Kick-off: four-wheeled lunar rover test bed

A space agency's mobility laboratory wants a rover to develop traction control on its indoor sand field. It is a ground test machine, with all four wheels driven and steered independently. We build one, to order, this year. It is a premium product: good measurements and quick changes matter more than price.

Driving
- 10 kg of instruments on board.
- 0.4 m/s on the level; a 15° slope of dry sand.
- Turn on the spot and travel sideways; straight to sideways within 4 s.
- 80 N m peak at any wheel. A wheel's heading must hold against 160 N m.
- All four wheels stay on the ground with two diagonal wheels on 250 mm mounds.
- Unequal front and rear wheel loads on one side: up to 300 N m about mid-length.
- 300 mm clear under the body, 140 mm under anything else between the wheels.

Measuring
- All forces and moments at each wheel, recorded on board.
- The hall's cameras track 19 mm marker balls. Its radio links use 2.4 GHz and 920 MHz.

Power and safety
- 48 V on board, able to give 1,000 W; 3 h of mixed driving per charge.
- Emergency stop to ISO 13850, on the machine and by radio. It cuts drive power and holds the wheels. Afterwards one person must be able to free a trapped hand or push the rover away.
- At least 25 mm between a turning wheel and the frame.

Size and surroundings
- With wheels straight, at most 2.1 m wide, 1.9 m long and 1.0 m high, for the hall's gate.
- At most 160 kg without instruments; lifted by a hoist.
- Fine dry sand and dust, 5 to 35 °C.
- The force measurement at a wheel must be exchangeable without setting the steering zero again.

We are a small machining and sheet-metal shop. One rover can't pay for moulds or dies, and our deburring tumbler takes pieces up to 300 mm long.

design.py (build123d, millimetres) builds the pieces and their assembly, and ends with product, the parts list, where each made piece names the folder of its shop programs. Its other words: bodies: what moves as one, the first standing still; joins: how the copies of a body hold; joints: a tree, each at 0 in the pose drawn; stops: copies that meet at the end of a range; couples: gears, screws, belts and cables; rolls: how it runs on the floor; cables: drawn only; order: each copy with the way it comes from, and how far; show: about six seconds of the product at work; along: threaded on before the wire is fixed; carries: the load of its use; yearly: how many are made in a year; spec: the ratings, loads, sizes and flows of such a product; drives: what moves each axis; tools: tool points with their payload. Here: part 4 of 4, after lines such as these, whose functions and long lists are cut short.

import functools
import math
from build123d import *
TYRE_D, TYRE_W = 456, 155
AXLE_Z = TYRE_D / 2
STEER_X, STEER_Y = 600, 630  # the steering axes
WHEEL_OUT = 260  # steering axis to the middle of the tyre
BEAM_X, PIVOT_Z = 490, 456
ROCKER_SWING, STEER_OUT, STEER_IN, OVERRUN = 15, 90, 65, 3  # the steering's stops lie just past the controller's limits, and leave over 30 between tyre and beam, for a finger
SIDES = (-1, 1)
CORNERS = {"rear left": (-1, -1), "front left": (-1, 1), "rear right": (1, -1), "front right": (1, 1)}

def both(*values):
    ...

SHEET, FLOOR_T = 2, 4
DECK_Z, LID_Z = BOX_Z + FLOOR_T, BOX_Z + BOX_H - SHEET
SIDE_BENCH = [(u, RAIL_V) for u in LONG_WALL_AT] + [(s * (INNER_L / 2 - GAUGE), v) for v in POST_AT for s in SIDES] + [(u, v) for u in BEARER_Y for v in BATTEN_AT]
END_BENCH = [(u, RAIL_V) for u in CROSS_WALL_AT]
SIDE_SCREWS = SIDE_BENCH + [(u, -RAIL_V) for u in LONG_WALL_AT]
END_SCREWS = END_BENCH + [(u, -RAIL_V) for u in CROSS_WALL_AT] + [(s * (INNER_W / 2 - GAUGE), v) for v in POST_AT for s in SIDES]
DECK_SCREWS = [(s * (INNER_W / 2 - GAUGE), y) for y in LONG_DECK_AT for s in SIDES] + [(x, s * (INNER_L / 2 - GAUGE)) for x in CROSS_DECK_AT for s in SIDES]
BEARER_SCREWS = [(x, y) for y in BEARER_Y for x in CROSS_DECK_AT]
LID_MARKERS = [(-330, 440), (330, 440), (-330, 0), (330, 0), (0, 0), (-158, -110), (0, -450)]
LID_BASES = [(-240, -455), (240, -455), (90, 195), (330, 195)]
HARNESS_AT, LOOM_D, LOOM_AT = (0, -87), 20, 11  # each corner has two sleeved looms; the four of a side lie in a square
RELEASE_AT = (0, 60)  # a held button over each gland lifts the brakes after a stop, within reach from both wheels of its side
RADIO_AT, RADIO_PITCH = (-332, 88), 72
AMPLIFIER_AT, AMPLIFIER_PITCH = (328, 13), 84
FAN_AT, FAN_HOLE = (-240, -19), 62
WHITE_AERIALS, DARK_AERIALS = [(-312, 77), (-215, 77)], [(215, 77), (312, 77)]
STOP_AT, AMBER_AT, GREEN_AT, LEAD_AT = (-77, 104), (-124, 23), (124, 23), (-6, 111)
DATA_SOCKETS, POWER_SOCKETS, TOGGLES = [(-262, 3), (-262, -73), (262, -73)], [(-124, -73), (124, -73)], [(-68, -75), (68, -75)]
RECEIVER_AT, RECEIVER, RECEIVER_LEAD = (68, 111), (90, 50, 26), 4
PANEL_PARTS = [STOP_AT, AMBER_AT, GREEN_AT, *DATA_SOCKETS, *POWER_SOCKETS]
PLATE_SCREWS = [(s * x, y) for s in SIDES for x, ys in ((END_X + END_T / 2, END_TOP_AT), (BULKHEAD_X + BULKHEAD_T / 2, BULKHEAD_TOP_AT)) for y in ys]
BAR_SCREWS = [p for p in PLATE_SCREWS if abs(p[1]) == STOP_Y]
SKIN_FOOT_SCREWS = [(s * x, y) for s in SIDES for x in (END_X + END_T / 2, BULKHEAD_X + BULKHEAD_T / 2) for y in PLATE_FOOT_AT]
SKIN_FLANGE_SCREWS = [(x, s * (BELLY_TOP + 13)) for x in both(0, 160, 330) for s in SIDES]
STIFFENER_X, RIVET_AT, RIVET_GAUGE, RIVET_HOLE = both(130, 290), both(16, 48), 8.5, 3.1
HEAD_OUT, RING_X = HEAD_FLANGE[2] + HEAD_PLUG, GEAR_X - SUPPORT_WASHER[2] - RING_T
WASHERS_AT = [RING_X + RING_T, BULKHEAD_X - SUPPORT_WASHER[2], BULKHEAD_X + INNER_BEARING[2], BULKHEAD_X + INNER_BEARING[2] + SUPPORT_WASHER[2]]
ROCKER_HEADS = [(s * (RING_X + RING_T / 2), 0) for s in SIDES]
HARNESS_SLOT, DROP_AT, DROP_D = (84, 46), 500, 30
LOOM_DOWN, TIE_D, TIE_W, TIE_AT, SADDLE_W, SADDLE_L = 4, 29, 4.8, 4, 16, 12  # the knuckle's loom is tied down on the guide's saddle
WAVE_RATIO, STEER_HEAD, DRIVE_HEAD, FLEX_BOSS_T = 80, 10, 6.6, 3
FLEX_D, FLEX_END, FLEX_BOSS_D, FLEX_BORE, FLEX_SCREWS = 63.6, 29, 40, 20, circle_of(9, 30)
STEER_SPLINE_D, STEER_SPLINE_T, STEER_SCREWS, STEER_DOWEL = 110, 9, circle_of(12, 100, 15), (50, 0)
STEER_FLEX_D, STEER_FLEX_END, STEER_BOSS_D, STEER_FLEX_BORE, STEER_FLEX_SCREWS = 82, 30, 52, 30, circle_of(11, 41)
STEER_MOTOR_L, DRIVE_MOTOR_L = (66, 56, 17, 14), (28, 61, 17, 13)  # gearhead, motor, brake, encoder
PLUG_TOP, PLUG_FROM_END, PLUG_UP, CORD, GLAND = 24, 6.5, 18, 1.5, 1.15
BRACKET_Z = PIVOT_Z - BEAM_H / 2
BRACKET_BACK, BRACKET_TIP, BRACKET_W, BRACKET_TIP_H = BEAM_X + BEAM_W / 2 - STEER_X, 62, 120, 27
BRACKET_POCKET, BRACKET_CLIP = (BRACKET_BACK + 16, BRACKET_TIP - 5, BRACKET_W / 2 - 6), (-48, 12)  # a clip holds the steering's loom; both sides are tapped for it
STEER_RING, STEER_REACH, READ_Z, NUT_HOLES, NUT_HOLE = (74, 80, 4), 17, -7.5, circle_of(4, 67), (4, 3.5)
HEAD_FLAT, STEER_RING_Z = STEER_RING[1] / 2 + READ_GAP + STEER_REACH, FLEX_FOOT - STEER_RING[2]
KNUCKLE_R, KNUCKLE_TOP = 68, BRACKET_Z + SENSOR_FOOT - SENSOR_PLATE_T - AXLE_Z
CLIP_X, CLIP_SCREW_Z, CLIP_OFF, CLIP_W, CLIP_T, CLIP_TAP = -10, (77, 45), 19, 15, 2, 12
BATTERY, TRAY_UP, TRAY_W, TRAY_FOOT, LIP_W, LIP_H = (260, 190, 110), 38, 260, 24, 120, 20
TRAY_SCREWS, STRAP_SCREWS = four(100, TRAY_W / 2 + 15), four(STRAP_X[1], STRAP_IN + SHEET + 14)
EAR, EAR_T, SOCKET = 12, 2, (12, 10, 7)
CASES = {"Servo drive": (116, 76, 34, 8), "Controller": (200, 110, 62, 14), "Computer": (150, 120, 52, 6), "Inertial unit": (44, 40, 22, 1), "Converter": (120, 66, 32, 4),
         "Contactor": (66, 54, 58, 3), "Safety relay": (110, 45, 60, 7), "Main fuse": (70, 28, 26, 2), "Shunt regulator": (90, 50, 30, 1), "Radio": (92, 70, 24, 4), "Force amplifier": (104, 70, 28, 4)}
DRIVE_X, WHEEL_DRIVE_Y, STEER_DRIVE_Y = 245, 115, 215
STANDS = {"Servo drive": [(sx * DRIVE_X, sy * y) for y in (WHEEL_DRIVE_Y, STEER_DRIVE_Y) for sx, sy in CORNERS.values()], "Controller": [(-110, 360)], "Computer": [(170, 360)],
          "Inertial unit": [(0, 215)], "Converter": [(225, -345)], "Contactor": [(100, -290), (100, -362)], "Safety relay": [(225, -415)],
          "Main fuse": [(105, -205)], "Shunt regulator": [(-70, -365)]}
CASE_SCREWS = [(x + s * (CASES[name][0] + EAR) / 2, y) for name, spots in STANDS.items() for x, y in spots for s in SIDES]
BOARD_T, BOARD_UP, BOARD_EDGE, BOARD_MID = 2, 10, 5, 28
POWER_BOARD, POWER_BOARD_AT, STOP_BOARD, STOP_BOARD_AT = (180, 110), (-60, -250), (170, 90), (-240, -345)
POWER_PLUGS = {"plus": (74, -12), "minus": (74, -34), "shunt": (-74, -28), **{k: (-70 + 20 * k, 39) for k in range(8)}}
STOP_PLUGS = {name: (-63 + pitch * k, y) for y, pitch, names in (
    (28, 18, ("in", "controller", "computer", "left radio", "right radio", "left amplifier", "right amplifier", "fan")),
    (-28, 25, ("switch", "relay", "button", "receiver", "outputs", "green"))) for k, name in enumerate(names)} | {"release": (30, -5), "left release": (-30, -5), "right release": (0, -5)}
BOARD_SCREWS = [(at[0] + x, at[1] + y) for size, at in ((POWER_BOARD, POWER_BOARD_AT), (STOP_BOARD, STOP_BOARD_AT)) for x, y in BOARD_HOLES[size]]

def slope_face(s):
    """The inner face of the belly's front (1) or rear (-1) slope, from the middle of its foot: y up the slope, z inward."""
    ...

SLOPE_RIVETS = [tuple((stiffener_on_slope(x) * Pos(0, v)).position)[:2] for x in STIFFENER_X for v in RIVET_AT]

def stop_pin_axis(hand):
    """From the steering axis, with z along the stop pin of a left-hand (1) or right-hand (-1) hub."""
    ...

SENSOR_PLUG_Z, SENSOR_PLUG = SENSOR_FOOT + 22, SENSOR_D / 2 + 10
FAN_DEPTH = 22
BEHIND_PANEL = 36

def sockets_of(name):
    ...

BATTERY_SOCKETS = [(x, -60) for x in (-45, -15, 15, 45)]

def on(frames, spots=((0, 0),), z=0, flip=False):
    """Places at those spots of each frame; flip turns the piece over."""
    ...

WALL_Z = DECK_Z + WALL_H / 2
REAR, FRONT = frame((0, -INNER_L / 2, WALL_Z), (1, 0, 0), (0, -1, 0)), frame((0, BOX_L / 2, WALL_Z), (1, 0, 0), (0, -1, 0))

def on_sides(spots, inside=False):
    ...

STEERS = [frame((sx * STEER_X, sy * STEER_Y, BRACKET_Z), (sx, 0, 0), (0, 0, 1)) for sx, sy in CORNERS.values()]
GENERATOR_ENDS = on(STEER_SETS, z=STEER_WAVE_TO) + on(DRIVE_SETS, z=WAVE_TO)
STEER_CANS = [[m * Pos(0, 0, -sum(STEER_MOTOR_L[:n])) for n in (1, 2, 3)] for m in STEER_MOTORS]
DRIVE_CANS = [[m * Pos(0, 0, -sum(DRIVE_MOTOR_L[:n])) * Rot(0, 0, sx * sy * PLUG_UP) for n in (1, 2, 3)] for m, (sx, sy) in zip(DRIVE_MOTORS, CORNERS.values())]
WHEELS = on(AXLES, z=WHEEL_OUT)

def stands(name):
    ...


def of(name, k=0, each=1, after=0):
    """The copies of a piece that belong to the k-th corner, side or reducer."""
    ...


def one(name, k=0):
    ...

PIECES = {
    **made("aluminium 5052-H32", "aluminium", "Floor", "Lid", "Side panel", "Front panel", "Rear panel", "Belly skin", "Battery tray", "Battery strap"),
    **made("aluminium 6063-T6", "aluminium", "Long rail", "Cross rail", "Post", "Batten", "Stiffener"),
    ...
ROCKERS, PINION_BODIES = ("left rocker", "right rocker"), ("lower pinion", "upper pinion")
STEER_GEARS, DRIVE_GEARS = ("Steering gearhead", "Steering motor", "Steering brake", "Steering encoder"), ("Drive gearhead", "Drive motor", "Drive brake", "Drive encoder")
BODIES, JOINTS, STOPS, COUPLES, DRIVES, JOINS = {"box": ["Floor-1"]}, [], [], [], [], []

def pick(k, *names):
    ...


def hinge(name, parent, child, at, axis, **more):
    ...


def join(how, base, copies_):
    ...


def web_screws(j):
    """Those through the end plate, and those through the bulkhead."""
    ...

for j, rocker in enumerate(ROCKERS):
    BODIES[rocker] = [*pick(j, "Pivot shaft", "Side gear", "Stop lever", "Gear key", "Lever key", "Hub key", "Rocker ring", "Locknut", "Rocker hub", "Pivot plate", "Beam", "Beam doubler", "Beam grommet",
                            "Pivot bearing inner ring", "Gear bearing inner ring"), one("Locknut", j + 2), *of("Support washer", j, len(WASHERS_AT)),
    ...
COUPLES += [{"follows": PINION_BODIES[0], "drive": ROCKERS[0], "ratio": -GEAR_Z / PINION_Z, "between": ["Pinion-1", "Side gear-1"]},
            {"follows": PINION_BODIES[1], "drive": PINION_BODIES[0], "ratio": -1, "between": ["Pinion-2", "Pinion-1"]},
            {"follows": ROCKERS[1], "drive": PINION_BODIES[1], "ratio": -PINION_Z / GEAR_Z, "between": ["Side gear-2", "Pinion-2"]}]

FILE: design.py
for k, (corner, (sx, sy)) in enumerate(CORNERS.items()):
    rocker, knuckle, wheel, steering = ROCKERS[k // 2], f"{corner} knuckle", f"{corner} wheel", f"{corner} steering"
    BODIES[rocker] += [*pick(k, "Beam insert", "Cable guide", "Cable tie", "Eye bolt", "Drop grommet", "Steering bracket", "Steering housing", "Steering housing dowel", "Steering O-ring",
                             "Roller bearing outer ring", "Steering cap", "Steering seal", "Steering read head", "Dowel", "Steering circular spline", "Steering flange", *STEER_GEARS),
                       one("Marker", len(LID_MARKERS) + k), *of("Corner bolt", k, 4), *of("Corner washer", k, 4), *of("Beam dowel", k, 2, 4), *pick(k + 8, "Cable clip", "Clip screw"),
                       *of("Read head screw", k, 2), *of("Steering housing screw", k, len(STEER_SCREWS)), *of("Outer ring screw", k, 8), *of("Steering flange screw", k, 6), *of("Steering motor screw", k, 4)]
    BODIES[knuckle] = [*pick(k, "Knuckle", "Sensor plate", "Force sensor", "Steering hub", "Stop pin", "Roller bearing inner ring", "Steering nut", "Steering ring", "Steering flexspline",
                             "Circular spline", "Motor flange", "Drive housing", "Drive O-ring", "Support bearing outer ring", "Outer spacer", "Seal cap", "Cap O-ring", "Axle seal",
                             "Axle bearing outer ring", *DRIVE_GEARS), one("Axle bearing outer ring", k + 4), *[one("Dowel", k + n) for n in (4, 8, 12)], *of("Knuckle dowel", k, 2),
                       *of("Knuckle screw", k, 4), *of("Steering hub screw", k, 6), *of("Sensor screw", k, 6), *of("Steering flexspline screw", k, len(STEER_FLEX_SCREWS)), *of("Spline screw", k, 6),
                       *of("Motor flange screw", k, 6), *of("Motor screw", k, 4), *of("Drive housing screw", k, 6), *of("Cap screw", k, 4), *of("Cable clip", k, 2), *of("Clip screw", k, 2)]
    BODIES[wheel] = [*pick(k, "Axle", "Flexspline", "Support bearing inner ring", "Axle bearing inner ring", "Inner spacer", "Seal sleeve", "Axle key", "Wheel hub", "Axle washer", "Axle screw",
                           "Hub disc", "Rim", "Valve", "Tyre"), one("Axle bearing inner ring", k + 4),
                     *of("Drive flexspline screw", k, len(FLEX_SCREWS)), *of("Wheel screw", k, 6), *of("Rim washer", k, 6), *of("Rim bolt", k, 6)]
    travel = sorted(sx * sy * end for end in (-STEER_IN - OVERRUN, STEER_OUT + OVERRUN))
    hinge(steering, rocker, knuckle, STEERS[k].position, (0, 0, 1), range=travel)
    STOPS += [{"joint": steering, "at": end, "between": pick(k, "Stop pin", "Steering cap")} for end in travel]
    hinge(wheel, knuckle, wheel, WHEELS[k].position, (-1, 0, 0))
    # Rated: 0.135 N m x 528 x 0.63 = 45 at the wheel, and 0.13 N m x 800 x 0.58 = 60 at the steering, which holds 1.14 times the torque of its offset wheel.
    # The brakes hold 106 N m at the wheel, which asks 120 of the steering, and 160 at the steering. They also hold a steering angle that has been reached,
    # and the controller cuts back all four wheels when a force sensor reads 150 N m about its steering axis, as it does at a step.
    for r, joint, carrier, axis, kind, mesh, rated, peak, speed in ((k, steering, rocker, (0, 0, 1), "Steering", ("Steering wave generator", "Steering flexspline"), 60, 100, 30),
                                                                    (k + 4, wheel, knuckle, (-1, 0, 0), "Drive", ("Wave generator", "Flexspline"), 45, 80, 120)):
        rotor = f"{joint} rotor"
        BODIES[rotor] = [*pick(k, f"{kind} output shaft", mesh[0]), *pick(r, "Generator washer", "Wave generator screw")]
        hinge(rotor, carrier, rotor, GENERATOR_ENDS[r].position, axis)
        COUPLES.append({"follows": rotor, "drive": joint, "ratio": -WAVE_RATIO, "between": pick(k, *mesh), "unit": True})
        DRIVES.append({"joint": joint, "by": pick(k, f"{kind} gearhead", f"{kind} output shaft"), "rated": rated, "peak": peak, "speed": speed, "brake": True})
    join("press", one("Steering bracket", k), [one("Steering housing dowel", k), *of("Beam dowel", k, 2, 4)])
    join("press", one("Steering housing", k), pick(k, "Dowel"))
    join("press", one("Steering cap", k), pick(k, "Steering seal"))
    join("press", one("Steering hub", k), [one("Dowel", k + 4), *pick(k, "Stop pin", "Roller bearing inner ring")])
    join("glue", one("Steering nut", k), pick(k, "Steering ring"))
    join("press", one("Sensor plate", k), [one("Dowel", k + 8)])
    join("press", one("Knuckle", k), [one("Dowel", k + 12), *of("Knuckle dowel", k, 2)])
    join("press", one("Drive housing", k), pick(k, "Support bearing outer ring"))
    join("press", one("Seal cap", k), pick(k, "Axle seal"))
    join("press", one("Axle", k), [*pick(k, "Support bearing inner ring", "Axle bearing inner ring"), one("Axle bearing inner ring", k + 4)])
    join("tie", one("Cable guide", k), pick(k, "Cable tie"))
    join("glue", one("Beam insert", k), pick(k, "Cable guide"))
    join("glue", one("Steering encoder", k), [one("Marker", len(LID_MARKERS) + k)])
join("glue", "Lid-1", of("Marker", 0, len(LID_MARKERS)) + of("Marker base", 0, len(LID_BASES)))
join("press", "Battery tray-1", of("Clinch nut", 0, 4))
for j in range(2):
    join("glue", one("Battery strap", j), of("Battery pad", j, 2))
join("glue", "Floor-1", ["Vent filter-1"])
join("snap", "Rear panel-1", ["Lead grommet-1"])
join("press", "Cross rail-4", ["Lid pin-1"])

# ---------------------------------------------------------------- order of assembly
# Every screw goes in with medium threadlocker, which also seals the open threads; it is not listed as a join
# Flange sealant goes under the motor flanges, the steering's caps, the read heads and the belly's flanges
# The harness is drawn into each beam once that is screwed to its pivot plate, and is plugged in and clamped in its glands last; cables have no step
UP, DOWN, FORE, AFT = (0, 0, 1), (0, 0, -1), (0, 1, 0), (0, -1, 0)


def put(what, way=None, travel=40):
    return {"put": [what] if isinstance(what, str) else what, **({"from": list(way), "travel": travel} if way else {})}


def group(name, steps, way, travel):
    return [{"group": name, "steps": steps}, put(f"@{name}", way, travel)]


def rings(name, k):
    return pick(k, f"{name} outer ring", f"{name} inner ring")


def motor_steps(r, flange, motor, motor_screws, generator, flange_screws, toward, away):
    """After the round flexspline is in mesh. The motor creeps round with its brake lifted while the flange's pilot leads the wave generator in."""
    unit = [put(flange), put(motor, away, 40), put(motor_screws, toward), put(generator, toward), put(one("Generator washer", r), toward), put(one("Wave generator screw", r), toward)]
    return [*group(f"motor {r + 1}", unit, away, 110), put(flange_screws, away, 100)]


def drive_steps(k, out, inward):
    """The knuckle, with its wheel drive."""
    axle = [put(one("Axle", k)), put(rings("Support bearing", k), out, 210)]
    cartridge = [put(one("Drive housing", k)), put(rings("Axle bearing", k), out, 70), put(one("Outer spacer", k), out, 60), put(one("Inner spacer", k), out, 60), put(rings("Axle bearing", k + 4), out),
                 put(one("Cap O-ring", k), out), *group(f"cap {k + 1}", [put(one("Seal cap", k)), put(one("Axle seal", k), out)], out, 30), put(of("Cap screw", k, 4), out),
                 *group(f"axle {k + 1}", axle, inward, 220), put(one("Seal sleeve", k), out, 60), put(one("Axle key", k), DOWN), put(one("Wheel hub", k), out, 50), put(one("Axle washer", k), out),
                 put(one("Axle screw", k), out), put(one("Flexspline", k), inward), put(of("Drive flexspline screw", k, len(FLEX_SCREWS)), inward), put(one("Drive O-ring", k), inward)]
    return [put(one("Knuckle", k)), put(one("Circular spline", k), out), put(of("Spline screw", k, 6), inward, 100), put(one("Dowel", k + 12), out), put(of("Knuckle dowel", k, 2), UP),
            *group(f"cartridge {k + 1}", cartridge, out, 40), put(of("Drive housing screw", k, 6), inward, 110),
            *motor_steps(k + 4, one("Motor flange", k), pick(k, *DRIVE_GEARS, "Drive output shaft"), of("Motor screw", k, 4), one("Wave generator", k), of("Motor flange screw", k, 6), out, inward)]


def steering_steps(k, inward):
    """The steering housing with all that turns in it, and the force sensor under it."""
    sx, sy = list(CORNERS.values())[k]
    hub = [put(one("Steering hub", k)), put(one("Dowel", k + 4), DOWN), put(one("Stop pin", k), tuple(Plane(STEERS[k] * Location(stop_pin_axis(sx * sy))).z_dir))]
    return [put(one("Steering housing", k)), put(one("Steering O-ring", k), UP), put(one("Dowel", k), DOWN), put(rings("Roller bearing", k), DOWN),
            *group(f"steering cap {k + 1}", [put(one("Steering cap", k)), put(one("Steering seal", k), UP)], DOWN, 30), put(of("Outer ring screw", k, 8), DOWN),
            *group(f"steering hub {k + 1}", hub, DOWN, 50), *group(f"steering nut {k + 1}", [put(one("Steering nut", k)), put(one("Steering ring", k), UP)], UP, 40),
            put(one("Steering flexspline", k), UP), put(of("Steering flexspline screw", k, len(STEER_FLEX_SCREWS)), UP, 50), put(one("Steering read head", k), inward), put(of("Read head screw", k, 2), inward),
            put(one("Force sensor", k), DOWN), put(of("Steering hub screw", k, 6), DOWN, 70),
            *group(f"sensor plate {k + 1}", [put(one("Sensor plate", k)), put(one("Dowel", k + 8), UP)], DOWN, 30), put(of("Sensor screw", k, 6), DOWN)]


def corner_steps(k, out, inward):
    sy = list(CORNERS.values())[k][1]
    bracket = [put(one("Steering bracket", k)), put(one("Steering housing dowel", k), DOWN), put(of("Beam dowel", k, 2, 4), inward)]
    return [*drive_steps(k, out, inward), *group(f"steering {k + 1}", steering_steps(k, inward), UP, 40), put(of("Knuckle screw", k, 4), UP),
            put(one("Steering circular spline", k), UP), *group(f"bracket {k + 1}", bracket, UP, 40), put(of("Steering housing screw", k, len(STEER_SCREWS)), UP, 90),
            *motor_steps(k, one("Steering flange", k), pick(k, *STEER_GEARS, "Steering output shaft"), of("Steering motor screw", k, 4), one("Steering wave generator", k), of("Steering flange screw", k, 6), DOWN, UP),
            put(of("Cable clip", k, 2), (0, sy, 0)), put(of("Clip screw", k, 2), (0, sy, 0)), put(one("Cable clip", k + 8), (0, -sy, 0)), put(one("Clip screw", k + 8), (0, -sy, 0)),
            put(one("Marker", len(LID_MARKERS) + k), UP)]


def pivot_steps(j, out, inward):
    dowels = of("Plate dowel", j, 2)
    bulkhead = [put(one("Bulkhead", j)), put(dowels[1], UP), put(rings("Gear bearing", j), inward), put(of("Pinion bush", j, 2), inward)]
    washers = [put(copy, inward, 90) for copy in of("Support washer", j, len(WASHERS_AT))]
    webs = [step for n in (2 * j, 2 * j + 1) for step in group(f"web {n + 1}", [put(one("Belly web", n)), put(one("Web dowel", 2 * n), inward), put(one("Web dowel", 2 * n + 1), out)], inward, 30)]
    end_screws, foot_screws = web_screws(j)
    return [put(one("End plate", j)), put(dowels[0], UP), put(of("Belly gasket", j, 2), DOWN), put(rings("Pivot bearing", j), out), *webs, put(end_screws, out), put(one("Pivot shaft", j), out, 360),
            put(one("Lever key", j), AFT), put(one("Stop lever", j), inward, 140), washers[3], washers[2], *group(f"bulkhead {j + 1}", bulkhead, inward, 90), put(foot_screws, inward), washers[1],
            put(one("Gear key", j), AFT), put(one("Side gear", j), inward, 70), washers[0], put(one("Rocker ring", j), inward), put(one("Locknut", j), inward)]


def rocker_steps(j, out, inward):
    beam, corners = [put(one("Beam", j)), put(one("Beam doubler", j), FORE, 880), put(one("Beam grommet", j), out), put(of("Drop grommet", j, 2), DOWN)], []
    for k, end in ((2 * j, AFT), (2 * j + 1, FORE)):
        beam += [put(one("Beam insert", k), end, 130), put(one("Eye bolt", k), UP), put(one("Cable guide", k), end)]
        corners += [*group(f"corner {k + 1}", corner_steps(k, out, inward), out, 150), put(of("Corner washer", k, 4), inward), put(of("Corner bolt", k, 4), inward, 80),
                    {"put": pick(k, "Cable tie"), "in_place": "tied"}]
    plate = [put(one("Pivot plate", j)), put(of("Beam dowel", j, 2), out), put(of("Hub dowel", j, 2), inward), put(one("Rocker hub", j), inward), put(of("Hub screw", j, 6), inward, 60)]
    return [put(one("Hub key", j), AFT), *group(f"pivot plate {j + 1}", plate, out, 60), put(one("Locknut", j + 2), out),
            *group(f"beam {j + 1}", beam, out, 60), put(of("Beam sleeve", j, 4), out, 50), put(of("Beam screw", j, 4), out, 80), *corners]


def wheel_steps(k, out):
    return [put(one("Hub disc", k), out), put(of("Wheel screw", k, 6), out), put(pick(k, "Rim", "Tyre", "Valve"), out, 150), put(of("Rim washer", k, 6), out, 90), put(of("Rim bolt", k, 6), out, 90)]


def wall_steps(j, out, inward):
    """The wall brings its posts, battens and upper rail with it."""
    screws = of("Panel screw", j, len(SIDE_SCREWS))
    wall = [put(one("Side panel", j)), put([*of("Post", j, 2), *of("Batten", j, 2), one("Long rail", j + 2)], inward), put(screws[:len(SIDE_BENCH)], out),
            put(one("Wall gland", j), out), put(one("Gland nut", j), inward), put(one("Wall grommet", j), inward), put(one("Gland cap", j), inward), put(pick(j, "Radio", "Force amplifier"), inward), put(of("Wall screw", j, 4), out),
            put(one("Release button", j), out, 50), put(one("Panel nut", len(PANEL_PARTS) + j), inward, 50)]
    return [*group(f"side {j + 1}", wall, out, 60), put(screws[len(SIDE_BENCH):], out)]


def end_steps(n, name, rail_, out, inward, fittings):
    """The front or rear wall, with its upper rail."""
    screws = of("Panel screw", n, len(END_SCREWS), 2 * len(SIDE_SCREWS))
    return [*group(name.lower(), [put(one(name)), put(rail_, inward), put(screws[:len(END_BENCH)], out), *fittings], out, 60), put(screws[len(END_BENCH):], out)]


ACROSS = [((s, 0, 0), (-s, 0, 0)) for s in SIDES]  # outboard and inboard, left and right
RIVETS = len(SLOPE_RIVETS)
SKIN_STEPS = [put("Belly skin-1")] + [step for j, s in enumerate(SIDES) for inward in [tuple(Plane(slope_face(s)).z_dir)]
                                      for step in (put(of("Stiffener", j, len(STIFFENER_X)), inward, 30), put(of("Rivet", j, RIVETS), inward, 30))]
FRONT_STEPS = [put("Lid pin-1", UP), put("Fan-1", FORE), put(of("Small screw", 0, 2, len(BOARD_SCREWS)), AFT)]
REAR_STEPS = [put(["Stop button-1", "Amber lamp-1", "Green lamp-1", *of("Data socket", 0, 3), *of("Power socket", 0, 2), *of("Toggle switch", 0, 2),
                   "Lead grommet-1", "Stop receiver-1"], AFT, 50),
              put([*of("Panel nut", 0, len(PANEL_PARTS)), *of("Toggle nut", 0, 2), *of("Wall screw", 0, 2, 8)], FORE, 50)]
LID_STEPS = [put("Lid-1"), put(of("Cross rail", 2, 2), DOWN), put(of("Lid screw", 0, len(BEARER_SCREWS), len(DECK_SCREWS)), UP),
             put(of("Marker", 0, len(LID_MARKERS)) + of("Marker base", 0, len(LID_BASES)), UP)]
ORDER = [
    *pivot_steps(1, *ACROSS[1]), put(of("Stay", 0, 2), ACROSS[0][0]), put(of("Stay screw", 1, 2), ACROSS[1][0]), put("Pinion-2", ACROSS[0][0], 170), put("Pinion-1", ACROSS[0][0], 170),
    *group("left pivot", pivot_steps(0, *ACROSS[0]), ACROSS[0][0], 150), put(of("Stay screw", 0, 2), ACROSS[0][0]),
    *group("floor", [put("Floor-1"), put(of("Stop bar", 0, 2), UP), put(of("Buffer", 0, 4), DOWN)], UP, 60),
    put(of("Plate screw", 0, len(PLATE_SCREWS) - len(BAR_SCREWS)) + of("Stop bar screw", 0, len(BAR_SCREWS)), UP, 50),
    put(of("Read head", 0, 2), UP), put(of("Read head screw", 2, 4), UP),
    *group("skin", SKIN_STEPS, DOWN, 150), put(of("Skin screw", 0, len(SKIN_FOOT_SCREWS)) + of("Flange screw", 0, len(SKIN_FLANGE_SCREWS)), DOWN),
    put(of("Long rail", 0, 2) + of("Cross rail", 0, 2), UP), put(of("Floor screw", 0, len(DECK_SCREWS)), DOWN), put("Vent filter-1", UP),
    *group("tray", [put("Battery tray-1"), put(of("Clinch nut", 0, 4), DOWN)], UP, 60),
    put([copy for name, spots in STANDS.items() for copy in of(name, 0, len(spots))], UP, 70), put(of("Deck screw", 0, len(TRAY_SCREWS + CASE_SCREWS)), UP, 70),
    put(of("Board spacer", 0, len(BOARD_SCREWS)), UP), put(["Power board-1", "Stop board-1"], UP), put(of("Small screw", 0, len(BOARD_SCREWS)), UP),
    put("Battery-1", UP), *[step for j in range(2) for step in group(f"strap {j + 1}", [put(one("Battery strap", j)), put(of("Battery pad", j, 2), DOWN)], UP, 130)],
    put(of("Strap screw", 0, 4), UP),
    *wall_steps(0, *ACROSS[0]), *wall_steps(1, *ACROSS[1]),
    *end_steps(0, "Front panel", "Cross rail-4", FORE, AFT, FRONT_STEPS), *end_steps(1, "Rear panel", "Cross rail-3", AFT, FORE, REAR_STEPS),
    put(of("White aerial", 0, 2) + of("Dark aerial", 0, 2), AFT), put(of("Aerial nut", 0, 4), FORE),
    *rocker_steps(0, *ACROSS[0]), *rocker_steps(1, *ACROSS[1]), *[step for k in range(4) for step in wheel_steps(k, ACROSS[k // 2][0])],
    *group("lid", LID_STEPS, UP, 60), put(of("Lid screw", 0, len(DECK_SCREWS)), UP)]

# ---------------------------------------------------------------- electrics
# 48 V: battery (20 Ah, 60 A) -> main fuse 40 A -> two contactors of 80 A in series, with precharge -> power board, one 10 A fuse a corner -> eight servo drives
#       (5 A, 15 A peak; 6 mm2 to the board, 1.5 mm2 from it). The shunt regulator beside the board (4 mm2) takes up braking energy. The left power socket charges the pack.
# 24 V: converter (6 A, of which 4.4 are drawn), fed from the battery's fused tap or the right power socket and switched by the right toggle -> stop board -> controller,
#       computer, radios, force amplifiers, fan, green lamp, and the safety relay with its outputs.
# Stop: red button and radio stop each break both channels of the safety relay; the stop board joins them, on plugs that all differ. The relay's three outputs feed
#       one contactor each, and the 24 V rail of all eight brakes (1.7 A) with the amber lamp. A stop cuts the drives and drops the brakes; the logic stays on and is told.
#       The left toggle switches the relay on. It pulls in again only when that toggle is flicked to reset and both contactors' mirror contacts show them open.
# Release: while the right toggle is held past "on", it sends 24 V over the stop board and the safety relay's normally closed contact to a third core of the brakes' rail,
#       and through each drive's release input to its brake (1.7 A). So the brakes can be lifted after a stop, and only then, to free a hand or push the rover; the drives stay dead.
#       The button on each side wall takes 24 V from the stop board and does the same while it is held.
# 5 V:  the controller feeds the six read heads and the inertial unit; each drive feeds its encoder; each amplifier feeds its two force sensors.
# Each corner: wheel motor (9), brake (5) and encoder (7) to its wheel drive; steering motor (8), brake (5) and encoder (7) to its steering drive; force sensor (7) to the
#       amplifier of that side; read head (5) to the controller. A CAN bus runs from the controller through all eight drives.
# The knuckle's four leads, and the steering's four, each run in a sleeved loom. The wall's gland clamps and seals them, and a clip holds each before its plugs.
# The knuckle's loom hangs free from the tie at the beam's end to the upper clip: 380 of cable or more, of which the steering's ends take up 260.
CABLES, WIRE_Z, BEND = [], 700, 3.3
LANE = (BATTERY[0] / 2 + 16, BATTERY[1] / 2 + 30)  # long wires pass beside the battery, so that it lifts straight out


def bent(corners, radius):
    """The way along straight runs between corners (body, point), with each corner rounded: (body, point, direction)."""
    bodies, points = zip(*[(body, Vector(p)) for body, p in corners])
    ways = [(b - a).normalized() for a, b in zip(points, points[1:])]
    through = [(bodies[0], points[0], ways[0])]
    for body, p, u, v in zip(bodies[1:], points[1:], ways, ways[1:]):
        back = max(radius * math.tan(math.radians(u.get_angle(v)) / 2), 3)
        through += [(body, p - u * back, u), (body, p + v * back, v)]
    return through + [(bodies[-1], points[-1], ways[-1])]


def beside(way, offset):
    """The way of a cable that keeps its place in a bundle."""
    offset, last, out = Vector(offset), way[0][2], []
    for body, p, u in way:
        offset -= (last + u) * (offset.dot(u) / (1 + last.dot(u)))
        out.append((body, p + offset, last := u))
    return out


def lay(d, way, finish="black rubber"):
    apart = [way[0]] + [b for a, b in zip(way, way[1:]) if (b[1] - a[1]).length > 2 or b is way[-1]]
    CABLES.append({"d": d, "finish": finish, "through": [[body, [round(c, 1) for c in p], [round(c, 3) for c in u]] for body, p, u in apart]})


def cable(d, corners, finish="black rubber"):
    lay(d, bent(corners, BEND * d), finish)


def port(place, x=0, y=0, z=0):
    """Where a lead ends, and the way it leaves."""
    return (place * Pos(x, y, z)).position, Plane(place).z_dir


def plug(name, socket_, k=0):
    places = {"Radio": on_sides([RADIO_AT], True), "Force amplifier": on_sides([AMPLIFIER_AT], True)}.get(name) or stands(name)
    return port(places[k], *sockets_of(name)[socket_], CASES[name][2] + SOCKET[2])


def board_plug(at, spot):
    return port(Pos(*at, DECK_Z + BOARD_UP), *spot, BOARD_T)


def behind(spot, depth=BEHIND_PANEL):
    return port(on([REAR], [spot], SHEET, True)[0], z=depth)


def lead(end, d, height):
    """A lead's first run: up to that height, or straight out of a wall."""
    at, way = end
    return [("box", at), ("box", Vector(at.X, at.Y, height) if way.Z > 0.5 else at + way * (8 * d + 12))]


def wire(d, a, b, finish="black rubber"):
    middle = (a[0] + b[0]) / 2
    near = (a[0] - b[0]).length < 240 and (abs(middle.X) > BATTERY[0] / 2 or abs(middle.Y) > BATTERY[1] / 2)
    height = max(a[0].Z, b[0].Z) + 4 * d + 18 if near else WIRE_Z + 3 * (len(CABLES) % 12)
    first, last = lead(a, d, height), lead(b, d, height)
    for run, other in ((first, last), (last, first)):  # a low lead from the rear panel climbs before it crosses the box
        if abs(other[0][1].Y - run[0][1].Y) > 500 and run[1][1].Z < height - 9 * d:
            run.append(("box", Vector(run[1][1].X, run[1][1].Y, height)))
    p, q = sorted((first[-1][1], last[-1][1]), key=lambda v: v.Y)
    lane = [Vector(math.copysign(LANE[0] + 4 * (len(CABLES) % 7), p.X + q.X), y, height) for y in both(LANE[1]) if p.Y + 70 < y < q.Y - 70]
    over_battery = any(abs(v.X) < LANE[0] and abs(v.Y) < BATTERY[1] / 2 + 10 for v in (p + (q - p) * (n / 40) for n in range(41)))
    cable(d, first + [("box", v) for v in lane[::1 if p is first[-1][1] else -1] if over_battery and p.Y < -LANE[1]] + last[::-1], finish)


HARNESS_Z, RED, BLUE, GREY = WALL_Z + HARNESS_AT[1], "#b02018 plastic", "#2850a0 plastic", "grey plastic"
LOOM_BEND, LOOP_X, LANE_UP = 31, 558, 21.5
LANE_X = LOOP_X - LOOM_AT - 2 * LOOM_BEND
for k, (corner, (sx, sy)) in enumerate(CORNERS.items()):
    rocker, knuckle = ROCKERS[k // 2], f"{corner} knuckle"

    def mirrored(body, *points):
        return [(body, (sx * x, sy * y, z)) for x, y, z in points]

    def local(body, *points):
        """Outboard and toward the beam's end from the steering axis."""
        return mirrored(body, *[(STEER_X + x, STEER_Y + y, z) for x, y, z in points])

    def into(body, place, length, run):
        return [(body, (place * Pos(r, 0, PLUG_FROM_END - length)).position) for r in (run, PLUG_TOP)]

    def loom(s, onward):
        """Through the gland and round the loop into the beam, and over (1) or under (-1) the sleeves."""
        loop = beside(trunk, (-s * sx * LOOM_AT, sy * LOOM_AT, 0))[:-1]
        lane = mirrored(rocker, (LANE_X, LOOM_AT, PIVOT_Z + s * LOOM_AT), (LANE_X, 62, PIVOT_Z + s * LANE_UP), (LANE_X, 200, PIVOT_Z + s * LANE_UP))
        return loop + bent([loop[-1][:2], *lane, *onward], LOOM_BEND)[1:]

    beam, tie_z, clip_y = BEAM_X - STEER_X, PIVOT_Z - LOOM_DOWN, KNUCKLE_R + CLIP_T + LOOM_D / 2
    upper, lower = AXLE_Z + CLIP_SCREW_Z[0] + CLIP_OFF, AXLE_Z + CLIP_SCREW_Z[1] - CLIP_OFF
    drop_y, riser = DROP_AT - STEER_Y, (BRACKET_CLIP[0] + CLIP_OFF, -BRACKET_W / 2 - CLIP_T - LOOM_D / 2)
    trunk = bent(mirrored("box", *[(x, 0, HARNESS_Z + up) for x, up in ((260, 90), (260, 0), (400, 0))])
                 + mirrored(rocker, (LOOP_X, 0, HARNESS_Z - 52), (LOOP_X, 0, PIVOT_Z), (BEAM_X, 0, PIVOT_Z)), LOOM_BEND + LOOM_AT)
    to_knuckle = loom(1, local(rocker, (beam, -150, PIVOT_Z + LANE_UP), (beam, -65, tie_z), (beam, 112, tie_z), (beam - 6, 172, 286), (beam - 10, 100, 258))
                      + local(knuckle, (-62, clip_y, upper), (60, clip_y, upper), (60, clip_y, lower), (CLIP_X - CLIP_W / 2 - 1, clip_y, lower)))
    to_steering = loom(-1, local(rocker, (beam, -240, PIVOT_Z), (beam, drop_y, PIVOT_Z), (beam, drop_y, PIVOT_Z - 88), (*riser, PIVOT_Z - 88), (*riser, PIVOT_Z), (-8, -64, PIVOT_Z + 60)))
    for way in (to_knuckle, to_steering):
        lay(LOOM_D, way[2:], "black plastic")
    sensor_z, head_z = BRACKET_Z + SENSOR_PLUG_Z, BRACKET_Z + READ_Z
    drive_cans, steer_cans = DRIVE_CANS[k], STEER_CANS[k]
    # Each lead: its place in its loom, the number of bends before the loom's end at which it breaks out, and its way from there.
    for d, start, way, spot, early, rest in (
            (9, plug("Servo drive", 3, k), to_knuckle, (4.5, 0), 0, into(knuckle, drive_cans[0], DRIVE_MOTOR_L[1], 83)),
            (7, plug("Servo drive", 4, k), to_knuckle, (-2.2, 5), 0, into(knuckle, drive_cans[2], DRIVE_MOTOR_L[3], 88)),
            (5, plug("Servo drive", 5, k), to_knuckle, (-6, 0), 0, into(knuckle, drive_cans[1], DRIVE_MOTOR_L[2], 86)),
            (7, plug("Force amplifier", 2 + k % 2, k // 2), to_knuckle, (-2.2, -5), 2, local(knuckle, (56, 132, sensor_z), (0, 132, sensor_z), (0, SENSOR_PLUG, sensor_z))),
            (8, plug("Servo drive", 3, k + 4), to_steering, (3.8, 0), 0, into(rocker, steer_cans[0], STEER_MOTOR_L[1], 56)),
            (7, plug("Servo drive", 4, k + 4), to_steering, (-4, 0), 0, into(rocker, steer_cans[2], STEER_MOTOR_L[3], 68)),
            (5, plug("Servo drive", 5, k + 4), to_steering, (-0.6, 5.4), 0, into(rocker, steer_cans[1], STEER_MOTOR_L[2], 61)),
            (5, plug("Controller", 5 + k), to_steering, (-0.6, -5.4), 3, local(rocker, (beam, -50, PIVOT_Z - 76), (beam, 0, head_z), (-HEAD_FLAT - HEAD_OUT, 0, head_z)))):
        inside = beside(way, (sx * spot[0], sy * spot[1], 0))[:len(way) - 2 * early]
        body, end, heading = inside[-1]
        head = lead(start, d, WIRE_Z if start[0].Y > STEER_DRIVE_Y and d == 5 else HARNESS_Z + 90) + [p[:2] for p in inside[:2]]
        tail = [(body, end), (body, end + heading * (LOOM_BEND if early else 6)), *rest]
        lay(d, bent(head, BEND * d)[:-1] + inside[1:] + bent(tail, BEND * d)[1:])
    wire(6, board_plug(POWER_BOARD_AT, POWER_PLUGS[2 * k]), plug("Servo drive", 0, k), RED)
    wire(6, board_plug(POWER_BOARD_AT, POWER_PLUGS[2 * k + 1]), plug("Servo drive", 0, k + 4), RED)

stop_plug = lambda name: board_plug(STOP_BOARD_AT, STOP_PLUGS[name])
battery = [port(Pos(0, 0, DECK_Z + TRAY_UP), *spot, BATTERY[2] + SOCKET[2]) for spot in BATTERY_SOCKETS]
BUS, BRAKE_RAIL = (5, 1, 0, 4, 6, 2, 3, 7), (6, 2, 3, 7, 5, 1, 0, 4)  # the drives in the order of their wiring
wire(7, battery[3], plug("Main fuse", 0), RED)
wire(7, plug("Main fuse", 1), plug("Contactor", 0), RED)
wire(7, plug("Contactor", 1), plug("Contactor", 1, 1), RED)
wire(7, plug("Contactor", 0, 1), board_plug(POWER_BOARD_AT, POWER_PLUGS["plus"]), RED)
wire(7, battery[2], board_plug(POWER_BOARD_AT, POWER_PLUGS["minus"]))
wire(8, board_plug(POWER_BOARD_AT, POWER_PLUGS["shunt"]), plug("Shunt regulator", 0), RED)
wire(6, battery[0], behind(POWER_SOCKETS[0]), RED)
wire(6, battery[1], plug("Converter", 0), RED)
wire(6, behind(POWER_SOCKETS[1]), plug("Converter", 3), RED)
wire(4, behind(TOGGLES[1]), plug("Converter", 2), BLUE)
wire(6, plug("Converter", 1), stop_plug("in"), BLUE)
for name, end in {"controller": plug("Controller", 0), "computer": plug("Computer", 0), "left radio": plug("Radio", 0, 0), "right radio": plug("Radio", 0, 1),
                  "left amplifier": plug("Force amplifier", 0, 0), "right amplifier": plug("Force amplifier", 0, 1), "fan": port(on([FRONT], [FAN_AT])[0], z=FAN_DEPTH),
                  "button": behind(STOP_AT), "switch": behind(TOGGLES[0]), "relay": plug("Safety relay", 0), "outputs": plug("Safety relay", 1), "green": behind(GREEN_AT),
                  "release": behind(TOGGLES[1])}.items():
    wire(4, stop_plug(name), end, BLUE)
for n, end in enumerate((plug("Contactor", 2, 1), plug("Contactor", 2, 0), behind(AMBER_AT), plug("Controller", 2), plug("Servo drive", 6, BRAKE_RAIL[0]))):
    wire(4, plug("Safety relay", 2 + n), end, BLUE)
cable(RECEIVER_LEAD, lead(stop_plug("receiver"), RECEIVER_LEAD, WIRE_Z) + [("box", (REAR * Pos(x, LEAD_AT[1], z)).position) for x, z in ((LEAD_AT[0], -50), (LEAD_AT[0], SHEET + 18), (RECEIVER_AT[0] - RECEIVER[0] / 2 - 6, SHEET + 18))], "white plastic")
for a, b in zip(BRAKE_RAIL, BRAKE_RAIL[1:]):
    wire(4, plug("Servo drive", 7, a), plug("Servo drive", 6, b), BLUE)
for a, b in zip([plug("Controller", 1)] + [plug("Servo drive", 2, n) for n in BUS], [plug("Servo drive", 1, n) for n in BUS]):
    wire(4, a, b, GREY)
for a, b in ((plug("Controller", 3), plug("Computer", 1)), (plug("Controller", 4), plug("Inertial unit", 0)), (plug("Controller", 13), plug("Radio", 1, 1)), (plug("Computer", 2), plug("Radio", 1, 0)),
             *[(plug("Computer", 3 + n), behind(spot)) for n, spot in enumerate(DATA_SOCKETS)], *[(plug("Controller", 11 + j), plug("Force amplifier", 1, j)) for j in range(2)]):
    wire(5, a, b, GREY)
for n, spot in enumerate(WHITE_AERIALS + DARK_AERIALS):
    wire(3, plug("Radio", 2 + n % 2, n // 2), behind(spot, 12))
for n, side in enumerate(("left", "right")):
    wire(4, stop_plug(f"{side} release"), port(on_sides([RELEASE_AT], True)[n], z=BEHIND_PANEL - SHEET), BLUE)
for j, s in enumerate(SIDES):
    x, under = ROCKER_HEADS[j][0], DECK_Z + TRAY_UP - 10
    cable(4, [("box", p) for p in ((x, 0, DECK_Z + HEAD_OUT), (x, 0, under), (s * 158, 0, under), (s * 158, 0, WIRE_Z), (s * 158, LANE[1], WIRE_Z))] + lead(plug("Controller", 9 + j), 4, WIRE_Z)[::-1], GREY)
for x, v in POWER_SOCKETS:  # the chains of the caps
    cable(1.5, [("box", (REAR * Pos(x + u, v - down, SHEET + z)).position) for u, down, z in ((0, 15, 17), (5, 56, 14), (-7, 56, 4), (-8, 16.5, 1.5))], "chrome")

SPOT_TURN = round(math.degrees(math.atan2(STEER_Y, STEER_X)))


def steer(angle_of):
    return {f"{corner} steering": angle_of(sx, sy) for corner, (sx, sy) in CORNERS.items()}


product = {
    "name": "Four-wheeled lunar rover test bed",
    "yearly": 1,
    "pieces": PIECES,
    "bodies": BODIES,
    "joins": JOINS,
    "joints": JOINTS,
    "stops": STOPS,
    "couples": COUPLES,
    "drives": DRIVES,
    "tools": [{"on": "Floor-1", "at": [0, 0, DECK_Z], "payload_kg": 10}],
    "rolls": {"along": [0, 1, 0], "wheels": [[f"{corner} wheel", one("Tyre", k)] for k, corner in enumerate(CORNERS)]},
    "carries": [{"on": ["Floor-1"], "newtons": 100}],
    "cables": CABLES,
    "order": ORDER,
    "show": [{"move": {"roll": 900}, "seconds": 1.8},
             {"move": steer(lambda sx, sy: sx * sy * SPOT_TURN), "seconds": 1.2},
             {"move": steer(lambda sx, sy: sx * sy * STEER_OUT), "seconds": 1},
             {"move": steer(lambda sx, sy: 0), "seconds": 1.4},
             {"move": {"roll": 1500}, "seconds": 1.4}],
    "spec": {"grams": 120000, "size": [2 * (STEER_X + WHEEL_OUT) + TYRE_W, 2 * STEER_Y + TYRE_D, 898], "volts": 48, "watts": 1000, "run_hours": 3,
             "loads": [{"joint": ROCKERS[0], "newton_metres": 300}, {"joint": "rear left wheel", "newton_metres": 80}, {"joint": "rear left steering", "newton_metres": 160}]},
}
